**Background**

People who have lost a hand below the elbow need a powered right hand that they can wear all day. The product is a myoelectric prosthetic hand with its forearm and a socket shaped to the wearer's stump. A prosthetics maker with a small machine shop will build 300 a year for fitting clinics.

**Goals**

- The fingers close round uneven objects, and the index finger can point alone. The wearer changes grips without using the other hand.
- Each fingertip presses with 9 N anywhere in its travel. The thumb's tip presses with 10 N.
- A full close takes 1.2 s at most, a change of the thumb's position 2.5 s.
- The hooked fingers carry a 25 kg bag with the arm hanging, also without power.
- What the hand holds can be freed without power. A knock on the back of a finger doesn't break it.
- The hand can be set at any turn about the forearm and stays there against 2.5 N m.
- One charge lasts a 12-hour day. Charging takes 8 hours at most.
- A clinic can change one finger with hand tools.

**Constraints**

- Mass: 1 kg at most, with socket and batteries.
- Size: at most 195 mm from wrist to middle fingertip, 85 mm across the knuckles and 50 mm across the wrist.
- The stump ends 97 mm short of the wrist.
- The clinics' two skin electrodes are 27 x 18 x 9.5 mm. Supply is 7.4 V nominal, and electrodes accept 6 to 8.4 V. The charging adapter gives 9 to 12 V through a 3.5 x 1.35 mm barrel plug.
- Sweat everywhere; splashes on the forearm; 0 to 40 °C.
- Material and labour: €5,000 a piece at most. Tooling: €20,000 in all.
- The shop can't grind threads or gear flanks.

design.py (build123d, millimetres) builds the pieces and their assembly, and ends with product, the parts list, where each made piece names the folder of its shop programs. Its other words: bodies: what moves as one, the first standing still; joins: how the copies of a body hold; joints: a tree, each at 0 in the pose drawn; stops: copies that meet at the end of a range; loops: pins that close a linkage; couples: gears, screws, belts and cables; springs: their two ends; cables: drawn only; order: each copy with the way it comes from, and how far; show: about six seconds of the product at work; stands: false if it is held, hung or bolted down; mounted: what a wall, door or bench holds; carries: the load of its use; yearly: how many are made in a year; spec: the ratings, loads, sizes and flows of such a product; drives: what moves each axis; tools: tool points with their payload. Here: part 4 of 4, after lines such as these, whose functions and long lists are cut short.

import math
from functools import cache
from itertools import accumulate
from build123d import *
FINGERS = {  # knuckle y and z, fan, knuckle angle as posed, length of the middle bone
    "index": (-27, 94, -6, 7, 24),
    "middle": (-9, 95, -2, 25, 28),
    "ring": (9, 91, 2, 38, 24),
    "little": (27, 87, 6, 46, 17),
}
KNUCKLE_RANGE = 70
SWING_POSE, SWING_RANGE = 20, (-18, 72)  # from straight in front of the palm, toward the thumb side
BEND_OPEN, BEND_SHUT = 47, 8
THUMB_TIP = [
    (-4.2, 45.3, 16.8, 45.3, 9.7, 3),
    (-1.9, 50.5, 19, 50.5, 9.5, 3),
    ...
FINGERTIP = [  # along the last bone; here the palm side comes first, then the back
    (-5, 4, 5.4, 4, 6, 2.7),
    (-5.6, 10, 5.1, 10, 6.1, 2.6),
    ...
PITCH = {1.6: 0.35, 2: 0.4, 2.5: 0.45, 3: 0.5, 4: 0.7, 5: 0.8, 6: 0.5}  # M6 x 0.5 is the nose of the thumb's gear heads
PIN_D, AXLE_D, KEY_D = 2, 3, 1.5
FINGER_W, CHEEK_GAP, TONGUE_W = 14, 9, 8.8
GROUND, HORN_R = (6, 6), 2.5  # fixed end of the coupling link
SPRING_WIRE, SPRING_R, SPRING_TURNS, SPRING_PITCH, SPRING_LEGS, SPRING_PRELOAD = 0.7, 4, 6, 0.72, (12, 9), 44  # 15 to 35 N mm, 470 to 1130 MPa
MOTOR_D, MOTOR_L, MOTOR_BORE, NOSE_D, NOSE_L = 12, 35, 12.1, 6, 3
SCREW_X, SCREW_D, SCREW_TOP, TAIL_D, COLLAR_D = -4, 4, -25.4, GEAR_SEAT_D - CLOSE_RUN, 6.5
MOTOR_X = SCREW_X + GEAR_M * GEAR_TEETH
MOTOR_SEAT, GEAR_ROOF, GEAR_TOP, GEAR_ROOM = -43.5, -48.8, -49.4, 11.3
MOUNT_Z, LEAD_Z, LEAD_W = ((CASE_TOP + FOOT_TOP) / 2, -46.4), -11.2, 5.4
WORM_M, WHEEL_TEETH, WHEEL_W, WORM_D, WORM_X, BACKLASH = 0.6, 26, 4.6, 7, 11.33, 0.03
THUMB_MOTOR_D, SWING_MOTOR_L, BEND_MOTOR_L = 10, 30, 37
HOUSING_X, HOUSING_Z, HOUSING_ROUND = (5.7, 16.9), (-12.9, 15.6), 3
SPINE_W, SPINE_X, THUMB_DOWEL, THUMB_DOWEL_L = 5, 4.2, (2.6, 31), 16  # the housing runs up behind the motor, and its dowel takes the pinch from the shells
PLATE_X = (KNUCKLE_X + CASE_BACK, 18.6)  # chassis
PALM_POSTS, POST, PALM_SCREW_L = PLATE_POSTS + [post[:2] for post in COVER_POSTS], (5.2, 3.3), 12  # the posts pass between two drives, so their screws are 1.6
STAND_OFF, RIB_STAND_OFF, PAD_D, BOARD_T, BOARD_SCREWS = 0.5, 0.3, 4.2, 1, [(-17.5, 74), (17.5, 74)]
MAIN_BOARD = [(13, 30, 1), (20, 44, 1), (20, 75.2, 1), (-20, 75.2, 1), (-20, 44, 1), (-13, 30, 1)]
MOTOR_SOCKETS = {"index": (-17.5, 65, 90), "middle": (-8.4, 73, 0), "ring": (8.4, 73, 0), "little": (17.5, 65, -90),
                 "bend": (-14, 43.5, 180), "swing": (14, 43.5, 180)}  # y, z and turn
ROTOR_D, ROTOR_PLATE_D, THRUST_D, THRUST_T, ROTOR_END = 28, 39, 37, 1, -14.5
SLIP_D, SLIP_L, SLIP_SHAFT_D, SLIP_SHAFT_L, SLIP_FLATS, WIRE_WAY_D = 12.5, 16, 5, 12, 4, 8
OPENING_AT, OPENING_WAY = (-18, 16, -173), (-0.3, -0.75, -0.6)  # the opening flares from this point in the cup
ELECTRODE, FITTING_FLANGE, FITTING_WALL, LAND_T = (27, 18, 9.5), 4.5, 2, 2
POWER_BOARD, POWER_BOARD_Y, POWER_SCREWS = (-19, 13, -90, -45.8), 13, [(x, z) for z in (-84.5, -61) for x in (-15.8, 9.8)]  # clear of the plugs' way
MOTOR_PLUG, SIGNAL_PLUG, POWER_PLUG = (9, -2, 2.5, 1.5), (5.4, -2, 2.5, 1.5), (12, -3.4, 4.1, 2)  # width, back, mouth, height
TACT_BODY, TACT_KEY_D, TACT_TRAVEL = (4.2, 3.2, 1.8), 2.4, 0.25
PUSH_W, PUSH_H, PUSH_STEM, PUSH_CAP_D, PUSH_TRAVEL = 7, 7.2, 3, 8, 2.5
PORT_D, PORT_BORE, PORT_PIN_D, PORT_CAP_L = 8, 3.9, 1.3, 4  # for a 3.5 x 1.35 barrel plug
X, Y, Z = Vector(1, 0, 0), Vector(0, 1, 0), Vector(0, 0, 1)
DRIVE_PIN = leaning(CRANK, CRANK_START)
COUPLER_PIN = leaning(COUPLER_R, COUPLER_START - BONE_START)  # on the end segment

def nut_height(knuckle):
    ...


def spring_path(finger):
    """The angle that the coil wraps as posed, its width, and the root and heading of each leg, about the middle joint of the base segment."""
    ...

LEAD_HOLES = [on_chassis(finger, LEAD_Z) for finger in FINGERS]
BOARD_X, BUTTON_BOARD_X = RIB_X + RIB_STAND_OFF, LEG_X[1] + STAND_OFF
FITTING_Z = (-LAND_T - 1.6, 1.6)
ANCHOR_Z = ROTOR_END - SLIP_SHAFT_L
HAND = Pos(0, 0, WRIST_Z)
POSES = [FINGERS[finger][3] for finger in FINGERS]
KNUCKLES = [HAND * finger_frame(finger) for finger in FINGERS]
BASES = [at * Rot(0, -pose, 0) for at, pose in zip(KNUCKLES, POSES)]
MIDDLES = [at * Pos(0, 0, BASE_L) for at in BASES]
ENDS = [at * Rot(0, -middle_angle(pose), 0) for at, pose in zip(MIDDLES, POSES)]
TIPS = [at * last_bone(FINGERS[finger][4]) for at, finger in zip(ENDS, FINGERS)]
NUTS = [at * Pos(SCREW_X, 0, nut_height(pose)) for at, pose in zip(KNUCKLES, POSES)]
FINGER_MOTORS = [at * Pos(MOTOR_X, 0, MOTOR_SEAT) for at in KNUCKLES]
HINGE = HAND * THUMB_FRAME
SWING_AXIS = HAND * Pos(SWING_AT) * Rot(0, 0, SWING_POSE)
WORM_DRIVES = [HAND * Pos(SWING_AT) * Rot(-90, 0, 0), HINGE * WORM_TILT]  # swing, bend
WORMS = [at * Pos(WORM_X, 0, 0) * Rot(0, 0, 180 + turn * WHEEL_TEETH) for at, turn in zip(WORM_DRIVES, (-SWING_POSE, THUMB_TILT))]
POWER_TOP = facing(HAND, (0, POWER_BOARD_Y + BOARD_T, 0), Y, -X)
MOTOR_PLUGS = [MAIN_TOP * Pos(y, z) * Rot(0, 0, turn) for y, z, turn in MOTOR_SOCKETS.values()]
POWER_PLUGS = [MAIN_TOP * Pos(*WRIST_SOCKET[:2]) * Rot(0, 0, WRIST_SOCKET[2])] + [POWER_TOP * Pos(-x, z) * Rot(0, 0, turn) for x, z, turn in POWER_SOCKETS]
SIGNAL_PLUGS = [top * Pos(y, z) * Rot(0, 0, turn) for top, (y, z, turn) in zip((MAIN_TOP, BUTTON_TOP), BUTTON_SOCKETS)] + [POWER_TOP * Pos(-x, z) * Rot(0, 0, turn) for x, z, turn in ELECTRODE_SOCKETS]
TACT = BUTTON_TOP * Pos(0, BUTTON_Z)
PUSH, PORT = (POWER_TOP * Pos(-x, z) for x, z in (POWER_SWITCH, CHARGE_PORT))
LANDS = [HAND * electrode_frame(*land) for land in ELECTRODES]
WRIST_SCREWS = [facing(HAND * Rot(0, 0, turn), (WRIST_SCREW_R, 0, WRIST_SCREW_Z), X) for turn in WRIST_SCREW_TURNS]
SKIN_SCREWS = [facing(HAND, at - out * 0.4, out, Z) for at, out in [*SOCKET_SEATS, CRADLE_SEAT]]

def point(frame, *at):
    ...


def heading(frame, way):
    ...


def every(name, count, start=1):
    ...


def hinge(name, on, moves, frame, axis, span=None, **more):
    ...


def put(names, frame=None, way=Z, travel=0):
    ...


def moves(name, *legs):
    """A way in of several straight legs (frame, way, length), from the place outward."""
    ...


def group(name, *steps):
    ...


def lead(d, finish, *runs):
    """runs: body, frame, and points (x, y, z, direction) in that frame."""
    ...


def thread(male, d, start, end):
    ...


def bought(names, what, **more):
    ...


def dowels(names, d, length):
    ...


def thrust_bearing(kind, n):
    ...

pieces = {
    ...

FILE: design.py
    **bought("Module screw, Cover screw, Hinge screw", "ISO10642 M2x6", finish="blackened steel"),
    **bought("Palm screw", "countersunk thread-forming screw for plastics 1.6 x 12", material="stainless steel", finish="stainless steel", grams=0.17,
             threads=[{**thread(True, 1.6, (0, 0, -0.7), (0, 0, -PALM_SCREW_L)), "pitch": -0.65}]),
    **bought("Retainer screw", "ISO7380 M4x12"),
    **bought("Detent screw", "ISO4026 M5x4"),
    **bought("Housing screw", "ISO10642 M2.5x12"),
    **bought("Socket screw", "ISO10642 M3x6", finish="blackened steel"),
    **bought("Knuckle screw", "ISO4762 M1.6x8"),
    **bought("Foot screw", "ISO4762 M3x10"),
    **bought("Board screw", "ISO7045 M2x4"),
    **bought("Power board screw", "TAPPING 2.2x6.5"),
    **bought("Cradle screw, Thumb screw", "TAPPING 2.2x9.5", finish="blackened steel"),
    **bought("Heel screw", "TAPPING 2.2x16", finish="blackened steel"),
    **bought("Insert", "INSERT M3x4"),
    **bought("Shaft pin, Sector pin", "slotted spring pin ISO 8752 1.5 x 8, heavy duty, 1.58 kN", material="spring steel", finish="oiled spring steel", grams=0.066, flexible=True),
    **bought("Coupling pin", "grooved pin ISO 8745 2 x 8, half-length grooves", material="hardened steel", finish="ground steel", grams=0.2),
    **dowels("Horn pin, Foot dowel, Retainer dowel", PIN_D, 8),
    **dowels("Nut pin", PIN_D, 10),
    **dowels("Drive pin", PIN_D, FINGER_W),
    **dowels("Thumb dowel", AXLE_D, THUMB_DOWEL_L),
    **dowels("Knuckle pin", AXLE_D, FINGER_W),
    **bought("Magnet", "MAGNET 4x1"),
}

bodies = {
    "forearm": ["Forearm shell-1"],
    "palm": ["Chassis-1", "Wrist rotor-1", "Wrist retainer-1", *every("Retainer screw", 3), *every("Retainer dowel", 2), *every("Friction spring", 3), "Slip ring-1", "Foot dowel-1",
             *every("Foot screw", 2), *every("Module screw", 8), "Swing housing-1", *every("Housing screw", 2), *every("Swing bush", 2), "Circlip-1", "Swing motor-1",
             *every("Worm thrust race", 2), *every("Worm bush", 2), "Boot-1", "Palm cover-1", "Palm plate-1", *every("Palm screw", 4), "Palm pad-1", "Main board-1", "Button board-1",
             *every("Board screw", 4), *every("Motor socket", 6), *every("Motor plug", 6), "Power socket-1", "Power plug-1", *every("Signal socket", 2), *every("Signal plug", 2),
             "Buzzer-1", "Grip switch-1", "Back cover-1", *every("Cover screw", 4), "Back panel-1", *every("Magnet", 4)],
    "swing worm": ["Worm-1", "Swing motor shaft-1", *every("Worm thrust washer", 2)],
    # Wheel, shaft and lever count as one with the bracket, as they are while the detent holds
    "thumb heel": ["Thumb bracket-1", "Swing wheel-1", "Swing shaft-1", *every("Shaft pin", 2), "Detent lever-1", "Detent ball-1", "Detent spring-1", "Detent screw-1", "Bend sector-1",
                   "Sector bush-1", *every("Sector pin", 2), "Heel near cover-1", "Heel far cover-1", *every("Heel screw", 2)],
    "thumb": ["Thumb housing-1", "Thumb pin-1", "Thumb dowel-1", "Bend motor-1", "Circlip-2", *every("Worm thrust race", 2, 3), *every("Worm bush", 2, 3), "Thumb near shell-1",
              "Thumb far shell-1", *every("Hinge screw", 2), "Thumb screw-1", "Thumb tip-1"],
    "bend worm": ["Worm-2", "Bend motor shaft-1", *every("Worm thrust washer", 2, 3)],
    "button": ["Button-1", "Button cushion-1", "Grip switch key-1"],  # the button goes 0.4 further than the key, as the foam gives
    "power key": ["Power key-1"],
    "port cap": ["Port cap-1"],  # it sticks in the port, and is pulled out for charging
}
joints = [
    hinge("wrist", "forearm", "palm", HAND, Z, holds_by=["Wrist retainer-1", "Wrist washer-1"]),
    hinge("thumb swing", "palm", "thumb heel", SWING_AXIS, Z, [end - SWING_POSE for end in SWING_RANGE], flexes="Boot-1"),
    hinge("thumb bend", "thumb heel", "thumb", HINGE, Y, [-BEND_OPEN, BEND_SHUT]),
    hinge("swing worm", "palm", "swing worm", WORMS[0], Z),
    hinge("bend worm", "thumb", "bend worm", WORMS[1], Z),
    {"name": "button", "type": "slide", "on": "palm", "moves": "button", "at": point(TACT), "axis": heading(TACT, -Z), "range": [0, TACT_TRAVEL]},
    {"name": "power key", "type": "slide", "on": "forearm", "moves": "power key", "at": point(PUSH), "axis": heading(PUSH, -Z), "range": [0, PUSH_TRAVEL]},
    {"name": "port cap", "type": "slide", "on": "forearm", "moves": "port cap", "at": point(PORT), "axis": heading(PORT, Z), "range": [0, PORT_CAP_L + 2], "loose": True,
     "holds_by": ["Port cap-1", "Charge port-1"]},
]
couples = [
    {"follows": "swing worm", "drive": "thumb swing", "ratio": -WHEEL_TEETH, "between": ["Worm-1", "Swing wheel-1"]},
    {"follows": "bend worm", "drive": "thumb bend", "ratio": -WHEEL_TEETH, "between": ["Worm-2", "Bend sector-1"]},
]
# Peak torques are those at the bridges' current limits, with 80% for a gear head of two stages, 73% for one of three, 31% for a screw and 43% for a worm.
# Rated torques hold for the seconds of a grip, after which screw or worm keeps it without current
drives = [
    {"joint": "thumb swing", "by": ["Swing motor-1", "Swing motor shaft-1"], "rated": 0.5, "peak": 0.9, "speed": 45},
    {"joint": "thumb bend", "by": ["Bend motor-1", "Bend motor shaft-1"], "rated": 0.8, "peak": 1.2, "speed": 70},
]
tools = [{"on": "Thumb tip-1", "at": point(HINGE, THUMB_TIP[3][2], 0, THUMB_TIP[3][3]), "payload_kg": 1.2}]  # two fingers press here with 43 N; its teeth, spine and thrust bearings bear 70
# Screws in metal and the thumb motors' noses go in with thread locker. Gears, screws and worms are greased. Inserts are set hot. Cells lie on foam tape.
# Plugs hold by their friction locks
joins = [
    ["Socket rim-1", "Inner socket-1", "press"], ["Wrist sleeve-1", "Forearm shell-1", "glue"], ["Wrist bush-1", "Wrist ring-1", "press"], ["Slip ring-1", "Wrist rotor-1", "glue"],
    ["Cover gasket-1", "Forearm shell-1", "glue"], ["Panel seal-1", "Forearm cover-1", "glue"],
    ["Cell-1", "Cell cradle-1", "glue"], ["Cell-2", "Cell-1", "glue"], *[[name, "Wrist rotor-1", "press"] for name in ("Foot dowel-1", *every("Retainer dowel", 2))],
    *[[f"Insert-{n}", "Inner socket-1" if n < 5 else "Cell cradle-1", "press"] for n in range(1, 6)],
    *[[f"Electrode fitting-{n}", "Inner socket-1", "snap"] for n in (1, 2)], *[[f"Electrode-{n}", f"Electrode fitting-{n}", "press"] for n in (1, 2)],
    *[[name, "Power board-1", "solder"] for name in ("Power switch-1", "Charge port-1", *every("Power socket", 2, 2), *every("Signal socket", 2, 3))],
    *[[name, "Main board-1", "solder"] for name in (*every("Motor socket", 6), "Power socket-1", "Signal socket-1", "Buzzer-1")],
    *[[name, "Button board-1", "solder"] for name in ("Signal socket-2", "Grip switch-1")],
    *[[f"{kind} plug-{n}", f"{kind} socket-{n}", "press"] for kind, count in (("Motor", 6), ("Power", 3), ("Signal", 4)) for n in range(1, count + 1)],
    *[[name, "Swing housing-1", "press"] for name in every("Swing bush", 2)], ["Sector bush-1", "Bend sector-1", "press"],
    ["Circlip-1", "Swing housing-1", "snap"], ["Circlip-2", "Thumb housing-1", "snap"], ["Shaft pin-1", "Swing wheel-1", "press"], ["Shaft pin-2", "Detent lever-1", "press"],
    *[[name, "Thumb bracket-1", "press"] for name in every("Sector pin", 2)], ["Thumb dowel-1", "Thumb housing-1", "press"], ["Thumb tip-1", "Thumb near shell-1", "snap"],
    ["Boot-1", "Palm cover-1", "snap"],  # its other lip is shut in between the halves of the heel
    ["Palm pad-1", "Palm plate-1", "glue"], ["Button cushion-1", "Button-1", "glue"],
    *[[name, "Back panel-1", "glue"] for name in every("Magnet", 4)], *[[f"Magnet-{n}", f"Cover screw-{n}", "magnet"] for n in range(1, 5)],
]
stops = [
    {"joint": "button", "at": 0, "between": ["Button-1", "Back cover-1"]}, {"joint": "button", "at": TACT_TRAVEL, "between": ["Grip switch key-1", "Grip switch-1"]},
    *[{"joint": "power key", "at": at, "between": ["Power key-1", "Power switch-1"]} for at in (0, PUSH_TRAVEL)],
    {"joint": "thumb swing", "at": SWING_RANGE[1] - SWING_POSE, "between": ["Thumb bracket-1", "Swing housing-1"]},
    {"joint": "thumb bend", "at": -BEND_OPEN, "between": ["Thumb housing-1", "Thumb bracket-1"]},
]
loops, springs, finger_steps = [], [], []

for k, (finger, end_segment) in enumerate(zip(FINGERS, ("End segment-1", "Long end segment-1", "End segment-2", "Short end segment-1"))):
    one = lambda name: f"{name}-{k + 1}"
    two = lambda name: every(name, 2, 2 * k + 1)
    lid_screws, guide_screws = every("Lid screw", 4, 4 * k + 1), every("Guide screw", 3, 3 * k + 1)
    knuckle, base, end, pose, spring = KNUCKLES[k], BASES[k], ENDS[k], POSES[k], f"{finger.title()} spring-1"
    part = {name: f"{finger} {name}" for name in ("base", "end", "coupler", "links", "nut", "screw", "motor")}
    bodies["palm"] += [*map(one, ("Drive case", "Drive lid", "Nut guide", "Finger motor", "Screw thrust race", "Screw bush", "Knuckle base", "Knuckle pin", "Horn pin", "Module washer")),
                       *two("Motor screw"), *two("Lid bush"), *lid_screws, *guide_screws, *two("Knuckle screw")]
    bodies |= {
        part["base"]: [*map(one, ("Base segment", "Drive pin", "Finger pad", "Pivot", "Pivot cap", "Pivot screw")), *two("Knuckle bush"), spring],
        part["end"]: [end_segment, *map(one, ("Fingertip", "Coupling pin", "Middle bush", "Spring arbor"))],
        part["coupler"]: [one("Coupling link")],
        part["links"]: [*two("Drive link"), one("Nut pin")],
        part["nut"]: [one("Nut")],
        part["screw"]: [*map(one, ("Lead screw", "Screw gear", "Screw thrust washer"))],
        part["motor"]: [one("Finger motor shaft"), one("Motor gear")],
    }
    joints += [
        hinge(finger, "palm", part["base"], knuckle, -Y, [-pose, KNUCKLE_RANGE - pose]),
        hinge(f"{finger} middle joint", part["base"], part["end"], end, -Y),
        hinge(part["coupler"], "palm", part["coupler"], knuckle * Pos(GROUND[0], 0, GROUND[1]), -Y),
        {"name": part["nut"], "type": "slide", "on": "palm", "moves": part["nut"], "at": point(NUTS[k]), "axis": heading(knuckle, Z), "range": [round(nut_height(a) - nut_height(pose), 3) for a in (KNUCKLE_RANGE, 0)]},
        hinge(part["links"], part["nut"], part["links"], NUTS[k], -Y),
        hinge(part["screw"], "palm", part["screw"], knuckle * Pos(SCREW_X, 0, GEAR_ROOF), Z),
        hinge(part["motor"], "palm", part["motor"], FINGER_MOTORS[k], Z),
    ]
    stops += [{"joint": finger, "at": at - pose, "between": [one(name), one("Knuckle base")]} for at, name in ((0, "Base segment"), (KNUCKLE_RANGE, "Drive pin"))]
    # The drive pin counts as fixed in the links, as it is while their tongues hold it
    loops += [{"between": [part[a], part[b]], "at": point(frame, x, 0, z), "axis": heading(frame, Y)} for a, b, frame, (x, z) in (("coupler", "end", end, COUPLER_PIN), ("links", "base", base, DRIVE_PIN))]
    couples += [
        {"follows": part["screw"], "drive": part["nut"], "ratio": -360 / PITCH[SCREW_D], "between": [one("Lead screw"), one("Nut")]},
        {"follows": part["motor"], "drive": part["screw"], "ratio": -1, "between": [one("Motor gear"), one("Screw gear")]},
    ]
    lower, upper = (point(MIDDLES[k], root + way * length) for (root, way), length in zip(spring_path(finger)[2], SPRING_LEGS))
    springs.append({"copy": spring, "from": [part["base"], lower], "to": [part["end"], upper]})
    drives.append({"joint": finger, "by": [one("Finger motor"), one("Finger motor shaft")], "rated": 1.05, "peak": 1.45, "speed": 65})
    tools.append({"on": one("Fingertip"), "at": point(TIPS[k], FINGERTIP[2][0], 0, FINGERTIP[2][1]), "payload_kg": 1})
    joins += [[a, b, "press"] for a, b in (
        *[(name, one("Base segment")) for name in (*two("Knuckle bush"), one("Drive pin"))], *[(name, end_segment) for name in (one("Middle bush"), one("Coupling pin"))],
        *[(one(name), one("Knuckle base")) for name in ("Knuckle pin", "Horn pin")], *[(one("Nut pin"), name) for name in two("Drive link")],
        *[(name, one("Drive lid")) for name in two("Lid bush")], (one("Screw gear"), one("Lead screw")))]
    joins += [[one("Finger pad"), one("Base segment"), "glue"], [one("Fingertip"), end_segment, "snap"], [one("Motor gear"), one("Finger motor shaft"), "glue"]]
    finger_steps += [  # finger and drive are one module, built on the bench; two screws hold it, and it draws out past the knuckles
        group(f"{finger} module",
              put(one("Drive case")), put([one("Finger motor"), one("Finger motor shaft")], knuckle, Z, 48), put(two("Motor screw"), knuckle, -Z, 13), put(one("Motor gear"), knuckle, -Z, 8),
              put(one("Screw bush"), knuckle, -Z, 13), put(thrust_bearing("Screw", k + 1), knuckle, -Z, 10),
              group(f"{finger} finger",
                    put(one("Knuckle base")), put(one("Coupling link"), knuckle, Z, 10), put(one("Horn pin"), knuckle, -Y, 12),
                    group(f"{finger} root", put(one("Base segment")), *[put(name, base, Y * side, 5) for name, side in zip(two("Knuckle bush"), (-1, 1))]),
                    put(f"@{finger} root", base, X, 25), put(one("Knuckle pin"), base, -Y, 16),
                    group(f"{finger} tip", put(end_segment), group(f"{finger} spring", put(spring), put(one("Spring arbor"), end, Y, 7)), put(f"@{finger} spring", end, -Z, 18),
                          put(one("Middle bush"), end, -Y, 12), put(one("Fingertip"), TIPS[k], Z, 20)),
                    put(f"@{finger} tip", end, (0.3, 0, 1), 22), put(one("Pivot"), base, Y, 15), put(one("Pivot cap"), base, -Y, 4), put(one("Pivot screw"), base, -Y, 7), put(one("Coupling pin"), base, -Y, 13),
                    group(f"{finger} puller", put(two("Drive link")[0]), put(one("Nut pin"), knuckle, -Y, 12), put(one("Nut"), knuckle, Y, 10), put(two("Drive link")[1], knuckle, Y, 4)),
                    put(f"@{finger} puller", knuckle, -X, 15), put(one("Drive pin"), base, -Y, 16), put(one("Finger pad"), base, -X, 6)),
              put(f"@{finger} finger", knuckle, Z, 42), put(two("Knuckle screw"), knuckle, Z, 8),  # the nut lies down in its open channel, and the screw is turned into it
              group(f"{finger} spindle", put(one("Lead screw")), put(one("Screw gear"), knuckle, -Z, 8)), put(f"@{finger} spindle", knuckle, -Z, 30),
              group(f"{finger} lid", put(one("Drive lid")), put(two("Lid bush"), knuckle, Z, 4)), put(f"@{finger} lid", knuckle, -Z, 5), put(lid_screws, knuckle, -Z, 7),
              put(one("Nut guide"), knuckle, -X, 8), put(guide_screws, knuckle, -X, 8)),
        put(f"@{finger} module", knuckle, Z, 65),  # its lead, with the plug on, runs down the open slot in the chassis
        put(one("Module washer"), HAND, X, 5), put([f"Module screw-{k + 1}", f"Module screw-{k + 5}"], HAND, X, 8),
    ]


def worm_steps(n, housing, motor):
    frame = WORM_DRIVES[n - 1]
    ends = [step for k, way in ((2 * n - 1, Z), (2 * n, -Z)) for step in (put(thrust_bearing("Worm", k), frame, way, 8), put(f"Worm bush-{k}", frame, way, 5))]
    return [put(housing), group(f"worm {n}", put(f"Worm-{n}"), *ends), put(f"@worm {n}", frame, -Z, 26), put(f"Circlip-{n}", frame, -Z, 5), put([f"{motor}-1", f"{motor} shaft-1"], frame, Z, 9)]


order = [
    put("Forearm shell-1"), put("Wrist sleeve-1", HAND, Z, 16),

    group("socket", put("Inner socket-1"), *[put(f"Insert-{n + 1}", SKIN_SCREWS[n], Z, 6) for n in range(4)],
          *[put(f"{name}-{n + 1}", LANDS[n], Z, 14) for n in range(2) for name in ("Electrode fitting", "Electrode")]),  # the socket slides out again for setting their gain
    put("@socket", HAND, Y, 80), put("Socket screw-1", HAND, -Y, 8), put("Socket screw-4", HAND, -X, 8),
    group("battery", put("Cell cradle-1"), put("Insert-5", HAND, Y, 6), put("Cell-1", HAND, -Y, 20), put("Cell-2", HAND, -Y, 12),
          group("power board", put("Power board-1"), put(["Power switch-1", "Power key-1"], POWER_TOP, Z, 5), put(["Charge port-1", *every("Power socket", 2, 2), *every("Signal socket", 2, 3)], POWER_TOP, Z, 18)),
          put("@power board", POWER_TOP, Z, 15), put(every("Power board screw", 4), POWER_TOP, Z, 16)),
    put("@battery", HAND, Y, 45), put(every("Cradle screw", 2), HAND, Y, 25),
    group("hand",
          put("Wrist rotor-1"), put("Foot dowel-1", HAND, Z, 8), put(every("Retainer dowel", 2), HAND, -Z, 8),
          group("wrist ring", put("Wrist ring-1"), put("Wrist bush-1", HAND, Z, 16)), put("@wrist ring", HAND, -Z, 22),
          put("Wrist washer-1", HAND, -Z, 5), put(["Slip ring-1", "Slip ring shaft-1"], HAND, -Z, 18), put("Wrist retainer-1", HAND, -Z, 14),
          put(every("Friction spring", 3), HAND, -Z, 5), put(every("Retainer screw", 3), HAND, -Z, 14),  # they set the wrist's friction
          put("Chassis-1", HAND, Z, 8), put(every("Foot screw", 2), HAND, Z, 12),
          group("swing drive", *worm_steps(1, "Swing housing-1", "Swing motor"), put("Swing bush-1", HAND, Z, 6), put("Swing bush-2", HAND, -Z, 6), put("Swing wheel-1", HAND, -X, 16),
                put("Thumb bracket-1", HINGE, -X, 16), put("Swing shaft-1", HAND, Z, 29), put("Detent lever-1", HAND, -Z, 6), put(every("Shaft pin", 2), SWING_AXIS, Y, 12),
                put("Detent ball-1", HAND, Z, 26), put("Detent spring-1", HAND, Z, 23), put("Detent screw-1", HAND, Z, 6)),
          put("@swing drive", HAND, -X, 15), put(every("Housing screw", 2), HAND, X, 14),
          moves("Palm cover-1", (HAND, -X, 22), (HAND, Z, 2.5), (HINGE, -X, 62)), put(every("Palm screw", 2, 3), HAND, X, 10),  # it and the boot are lifted over the bracket's horn
          moves("Boot-1", (HINGE, -X, 16), (HAND, Z, 4), (HINGE, -X, 34)),
          group("sector", put("Bend sector-1"), put("Sector bush-1", HINGE, -Y, 6)), put("@sector", HINGE, Z, 18), put(every("Sector pin", 2), HINGE, -Y, 10),
          *finger_steps,
          group("palm plate", put("Palm plate-1"), put("Palm pad-1", HAND, -X, 5)),
          moves("@palm plate", (HAND, Z, 2.2), (HAND, -X, 10), (HAND, (-1, 0, -0.15), 15.2), (HAND, Y, 80)), put(every("Palm screw", 2), HAND, X, 10),  # later it comes off with the thumb swung aside
          group("thumb drive", *worm_steps(2, "Thumb housing-1", "Bend motor"), put("Thumb dowel-1", HINGE, -Y, 16)),
          moves("@thumb drive", (WORM_DRIVES[1], X, 3.5), (WORM_DRIVES[1], Z, 30)), put("Thumb pin-1", HINGE, -Y, 15),
          put("Thumb near shell-1", HINGE, -Y, 15), put("Thumb far shell-1", HINGE, Y, 15), put("Hinge screw-1", HINGE, -Y, 9), put(["Hinge screw-2", "Thumb screw-1"], HINGE, Y, 18),
          put("Thumb tip-1", HINGE, (0.4, 0, 1), 18), put("Heel near cover-1", HINGE, -Y, 18), put("Heel far cover-1", HINGE, Y, 18), put(every("Heel screw", 2), HINGE, Y, 24),
          group("main board", put("Main board-1"), put([*every("Motor socket", 6), "Power socket-1", "Signal socket-1", "Buzzer-1"], HAND, X, 4)),
          group("button board", put("Button board-1"), put(["Grip switch-1", "Grip switch key-1"], HAND, X, 4), put("Signal socket-2", HAND, X, 4)),
          put("@main board", HAND, X, 8), put("@button board", HAND, X, 8), put(every("Board screw", 4), HAND, X, 8),
          put([*every("Motor plug", 6), *every("Signal plug", 2)], HAND, X, 5), put("Power plug-1", POWER_PLUGS[0], Y, 7),
          group("button", put("Button-1"), put("Button cushion-1", HAND, -X, 3)), put("@button", HAND, X, 5),
          put("Back cover-1", HAND, X, 32), put(every("Cover screw", 4), HAND, X, 10), group("panel", put("Back panel-1"), put(every("Magnet", 4), HAND, -X, 3)), put("@panel", HAND, X, 8)),
    put("@hand", HAND, Z, 30), *[put(f"Wrist screw-{n + 1}", at, Z, 8) for n, at in enumerate(WRIST_SCREWS)],
    *[moves(name, (HAND, Z, 6.5), (HAND, Y, 16)) for name in every("Power plug", 2, 2)], put(every("Signal plug", 2, 3), HAND, Y, 16),
    put("Cover gasket-1", HAND, Y, 30), group("rear cover", put("Forearm cover-1"), put("Panel seal-1", HAND, Y, 6)), put("@rear cover", HAND, Y, 40),
    put(["Socket screw-2", "Socket screw-3", "Socket screw-5"], HAND, Y, 8), put("Port cap-1", HAND, Y, 6), put("Socket rim-1", HAND, OPENING_WAY, 40),
]

PLUG_X, POWER_PLUG_Y, MOTOR_END = BOARD_X + BOARD_T + 0.9, POWER_BOARD_Y + BOARD_T + 1, HOUSING_Z[1] + BEND_MOTOR_L
MOTOR_LEAD, LEAD_BEND = 0.8, 2.7  # six of AWG 28 side by side, 4.8 wide
POWER_LEAD, SIGNAL_LEAD = 1.3, 0.6  # two of AWG 22, for 7 A, beside two of AWG 28, 4.2 wide; three of AWG 30


def finger_lead(k):
    """From the motor's encoder cap, bent down in its slot through the chassis, to the finger's plug."""
    y, z = LEAD_HOLES[k]
    outer, side = abs(y) > MAIN_BOARD[1][0], math.copysign(1, y)
    x = PLATE_X[1] + 0.9 if outer else PLUG_X
    way = [(x, y - side * 0.6, MOTOR_SOCKETS["index"][1] + 4.5, -Z)] if outer else []
    return lead(MOTOR_LEAD, "grey pvc", ("palm", KNUCKLES[k], (MOTOR_X + MOTOR_D / 2 - 0.2, 0, LEAD_Z, X)),
                ("palm", HAND, (x - LEAD_BEND, y, z, X), (x, y - side * 0.3, z - LEAD_BEND, -Z), *way), ("palm", MOTOR_PLUGS[k], (0, MOTOR_PLUG[2], 0.9, -Y)))


# Rails
#   Cells, 7.4 V (6 to 8.4), 6.5 A: two in series, plugged into the power board, behind a 5 A fuse. The board's charger gives them 0.25 A at up to 8.4 V from
#     any adapter of 9 to 12 V, and stops outside 0 to 40 C by the pack's thermistor; a balancer on the centre tap keeps the two level.
#   Drive rail, 7.4 V, 4.6 A at most: a MOSFET that the power key switches, and that a plugged charger holds off; it cuts all drives.
#     It feeds both electrodes and, through the wrist lead and the slip ring, the main board.
#   Logic rail, 3.3 V, 80 mA: the main board's regulator; controller, radio, six encoders, the button and the buzzer.
# Motors, each with its encoder on one six-way lead and plug
#   index, middle: bridge 1, 1.25 A each. ring, little: bridge 2, 1.25 A each. Thumb bend, 0.83 A, and thumb swing, 0.38 A: bridge 3.
#   The bridges chop at these currents, and the controller keeps their sum from the rail under 4.6 A.
#   Screws and worms lock, so there are no brakes. The controller homes at 0.25 A and ends a stall after half a second.
#   It reads the cells only while the motors rest. At 7 V the buzzer warns; at 6.4 V the hand keeps its grip and closes no more, but still opens
#   when the wearer says so. Without power, the thumb is pushed aside over its detent to free what it holds.
# Sensors: two electrodes, three-way leads to the power board, then by the wrist lead to the controller's analogue inputs.
#   Grip button: three-way lead to the main board.
cables = [
    *[finger_lead(k) for k in range(len(FINGERS))],
    lead(MOTOR_LEAD, "grey pvc", ("palm", MOTOR_PLUGS[4], (0, MOTOR_PLUG[2], 0.9, Y)),  # thumb bend: under the swing axis, through the boot, past the hinge
         ("palm", HAND, (21.6, -16, 37, (-0.3, -0.7, -0.65)), (17.3, -21.8, 33, (-0.6, -0.35, -0.7)), (10, -21.3, 24.5, (-0.55, 0.25, -0.8)), (4.5, -18.5, 14, (-0.65, 0.3, -0.7)), (-6, -15, 9.6, (-1, 0.1, 0))),
         ("thumb heel", HINGE, (36, -0.5, -27.3, (-1, -0.15, 0)), (27, -4.6, -25.6, (-0.7, -0.35, 0.6)), (22.5, -6, -17.5, (-0.5, -0.1, 0.85)), (10, -6.9, -14, -X), (1.5, -6.9, -9, Z)),  # this loop is its slack
         ("thumb", WORM_DRIVES[1], (6, -6.92, -1.5, (0.6, 0, 0.8)), (9, -6.9, 14, Z), (WORM_X, -5.8, 40, Z), (WORM_X, -5.8, MOTOR_END, Z), (WORM_X, -2.9, MOTOR_END + 2.9, Y), (WORM_X, 0, MOTOR_END, -Z))),
    lead(MOTOR_LEAD, "grey pvc", ("palm", MOTOR_PLUGS[5], (0, MOTOR_PLUG[2], 0.9, Y)),  # thumb swing; its slack lets the motor's thread seat at any turn
         ("palm", HAND, (21.1, 17.8, 36.1, (-0.5, 0.6, -0.6)), (18.7, 21.5, 29.9, (-0.5, 0.65, -0.6)), (11, 27.8, 25.4, (-0.95, 0.3, -0.25)), (5.1, 28.6, 24.5, -X))),
    lead(SIGNAL_LEAD, "grey pvc", ("palm", SIGNAL_PLUGS[1], (0, SIGNAL_PLUG[2], 0.9, Y)),  # button
         ("palm", HAND, (20.2, -6.5, 24.5, (0.3, 0, 1)), (PLUG_X, -6.6, 30, Z), (PLUG_X, -8.6, 41, Z)), ("palm", SIGNAL_PLUGS[0], (0, SIGNAL_PLUG[2], 0.9, -Y))),
    lead(POWER_LEAD, "red pvc", ("palm", HAND, (0, 0, ROTOR_END + SLIP_L, Z), (3.5, 2, 11.6, (0.45, 0.35, 0.8)), (7.5, 8.7, 18.7, (0.2, 0.95, 0.3)), (14.2, 18.3, 20.6, (1, 0.1, 0.25)),  # wrist, above the slip ring and round the chassis' edge
                                 (20.5, 13, 24.1, (0.1, -0.95, 0.3)), (21, 3.4, 26.4, (0.1, -0.9, 0.4))),
         ("palm", POWER_PLUGS[0], (0, POWER_PLUG[2], 1.1, -Y))),
    lead(POWER_LEAD, "red pvc", ("forearm", POWER_PLUGS[2], (0, POWER_PLUG[2], 1, Y)),  # wrist, below it
         ("forearm", HAND, (4.5, POWER_PLUG_Y, -35.7, Z), (2.9, 10.1, -30.7, (-0.32, -1, 0)), (1, 4.1, -30.7, (-0.25, -1, 0)), (0, 0, ANCHOR_Z, Z))),
    lead(POWER_LEAD, "red pvc", ("forearm", POWER_PLUGS[1], (0, POWER_PLUG[2], 1, Y)),  # cells: plus, minus, centre tap and thermistor
         ("forearm", HAND, (-10.5, POWER_PLUG_Y, -41, Z), (-11.5, 10, -36, -Y), (-11.5, 3.8, -36, -Y))),
    lead(POWER_LEAD, "red pvc", ("forearm", HAND, (-11.5, 0.2, -36, -Y), (-11.5, -4.2, -36, -Y))),  # on to the second cell, with the link that puts the two in series
    *[lead(SIGNAL_LEAD, "grey pvc", ("forearm", land, (10, 0, FITTING_Z[0] + ELECTRODE[2] - 0.75, X)), ("forearm", HAND, *way), ("forearm", plug, (0, SIGNAL_PLUG[2], 0.9, -Y)))  # electrodes
      for land, plug, way in zip(LANDS, SIGNAL_PLUGS[2:], ([(-34.6, 0.5, -104, (0.45, 0.2, 0.85)), (-15, 14.5, -96, (0.9, 0.2, 0.35))], [(20.4, 1, -104, (-0.25, 0.3, 0.9)), (6, 14.5, -96, (-0.7, 0.3, 0.6))]))],
]

OPEN_HAND = {**{finger: -pose for finger, pose in zip(FINGERS, POSES)}, "thumb bend": -BEND_OPEN}
FIST = {finger: KNUCKLE_RANGE - pose for finger, pose in zip(FINGERS, POSES)}

product = {
    "name": "Myoelectric prosthetic hand on a below-elbow socket",
    "yearly": 300,
    "pieces": pieces,
    "bodies": bodies,
    "joins": joins,
    "joints": joints,
    "loops": loops,
    "couples": couples,
    "springs": springs,
    "stops": stops,
    "drives": drives,
    "tools": tools,
    "cables": cables,
    "order": order,
    "show": [
        {"move": OPEN_HAND, "seconds": 0.8},
        {"move": {"thumb swing": SWING_RANGE[1] - SWING_POSE}, "seconds": 1.2},  # flat hand
        {"move": FIST, "seconds": 1.1},  # hook grip
        {"move": {**OPEN_HAND, "wrist": 40}, "seconds": 1.1},  # the wearer's other hand turns the wrist
        {"move": {"thumb swing": -5, "wrist": 0}, "seconds": 1.3},
        {"move": {"index": 18, "middle": 0, "ring": 0, "little": 0, "thumb bend": 0}, "seconds": 0.7},  # pinch
    ],
    "carries": [{"on": every("Base segment", 4), "newtons": 250, "way": [0, 0, 1]}],  # a bag of 25 kg in the hook grip, with the arm hanging
    "stands": False,
    "mounted": ["Inner socket-1"],  # on the wearer's stump
    "spec": {
        "grams": 880,
        "volts": 7.4,
    },
}
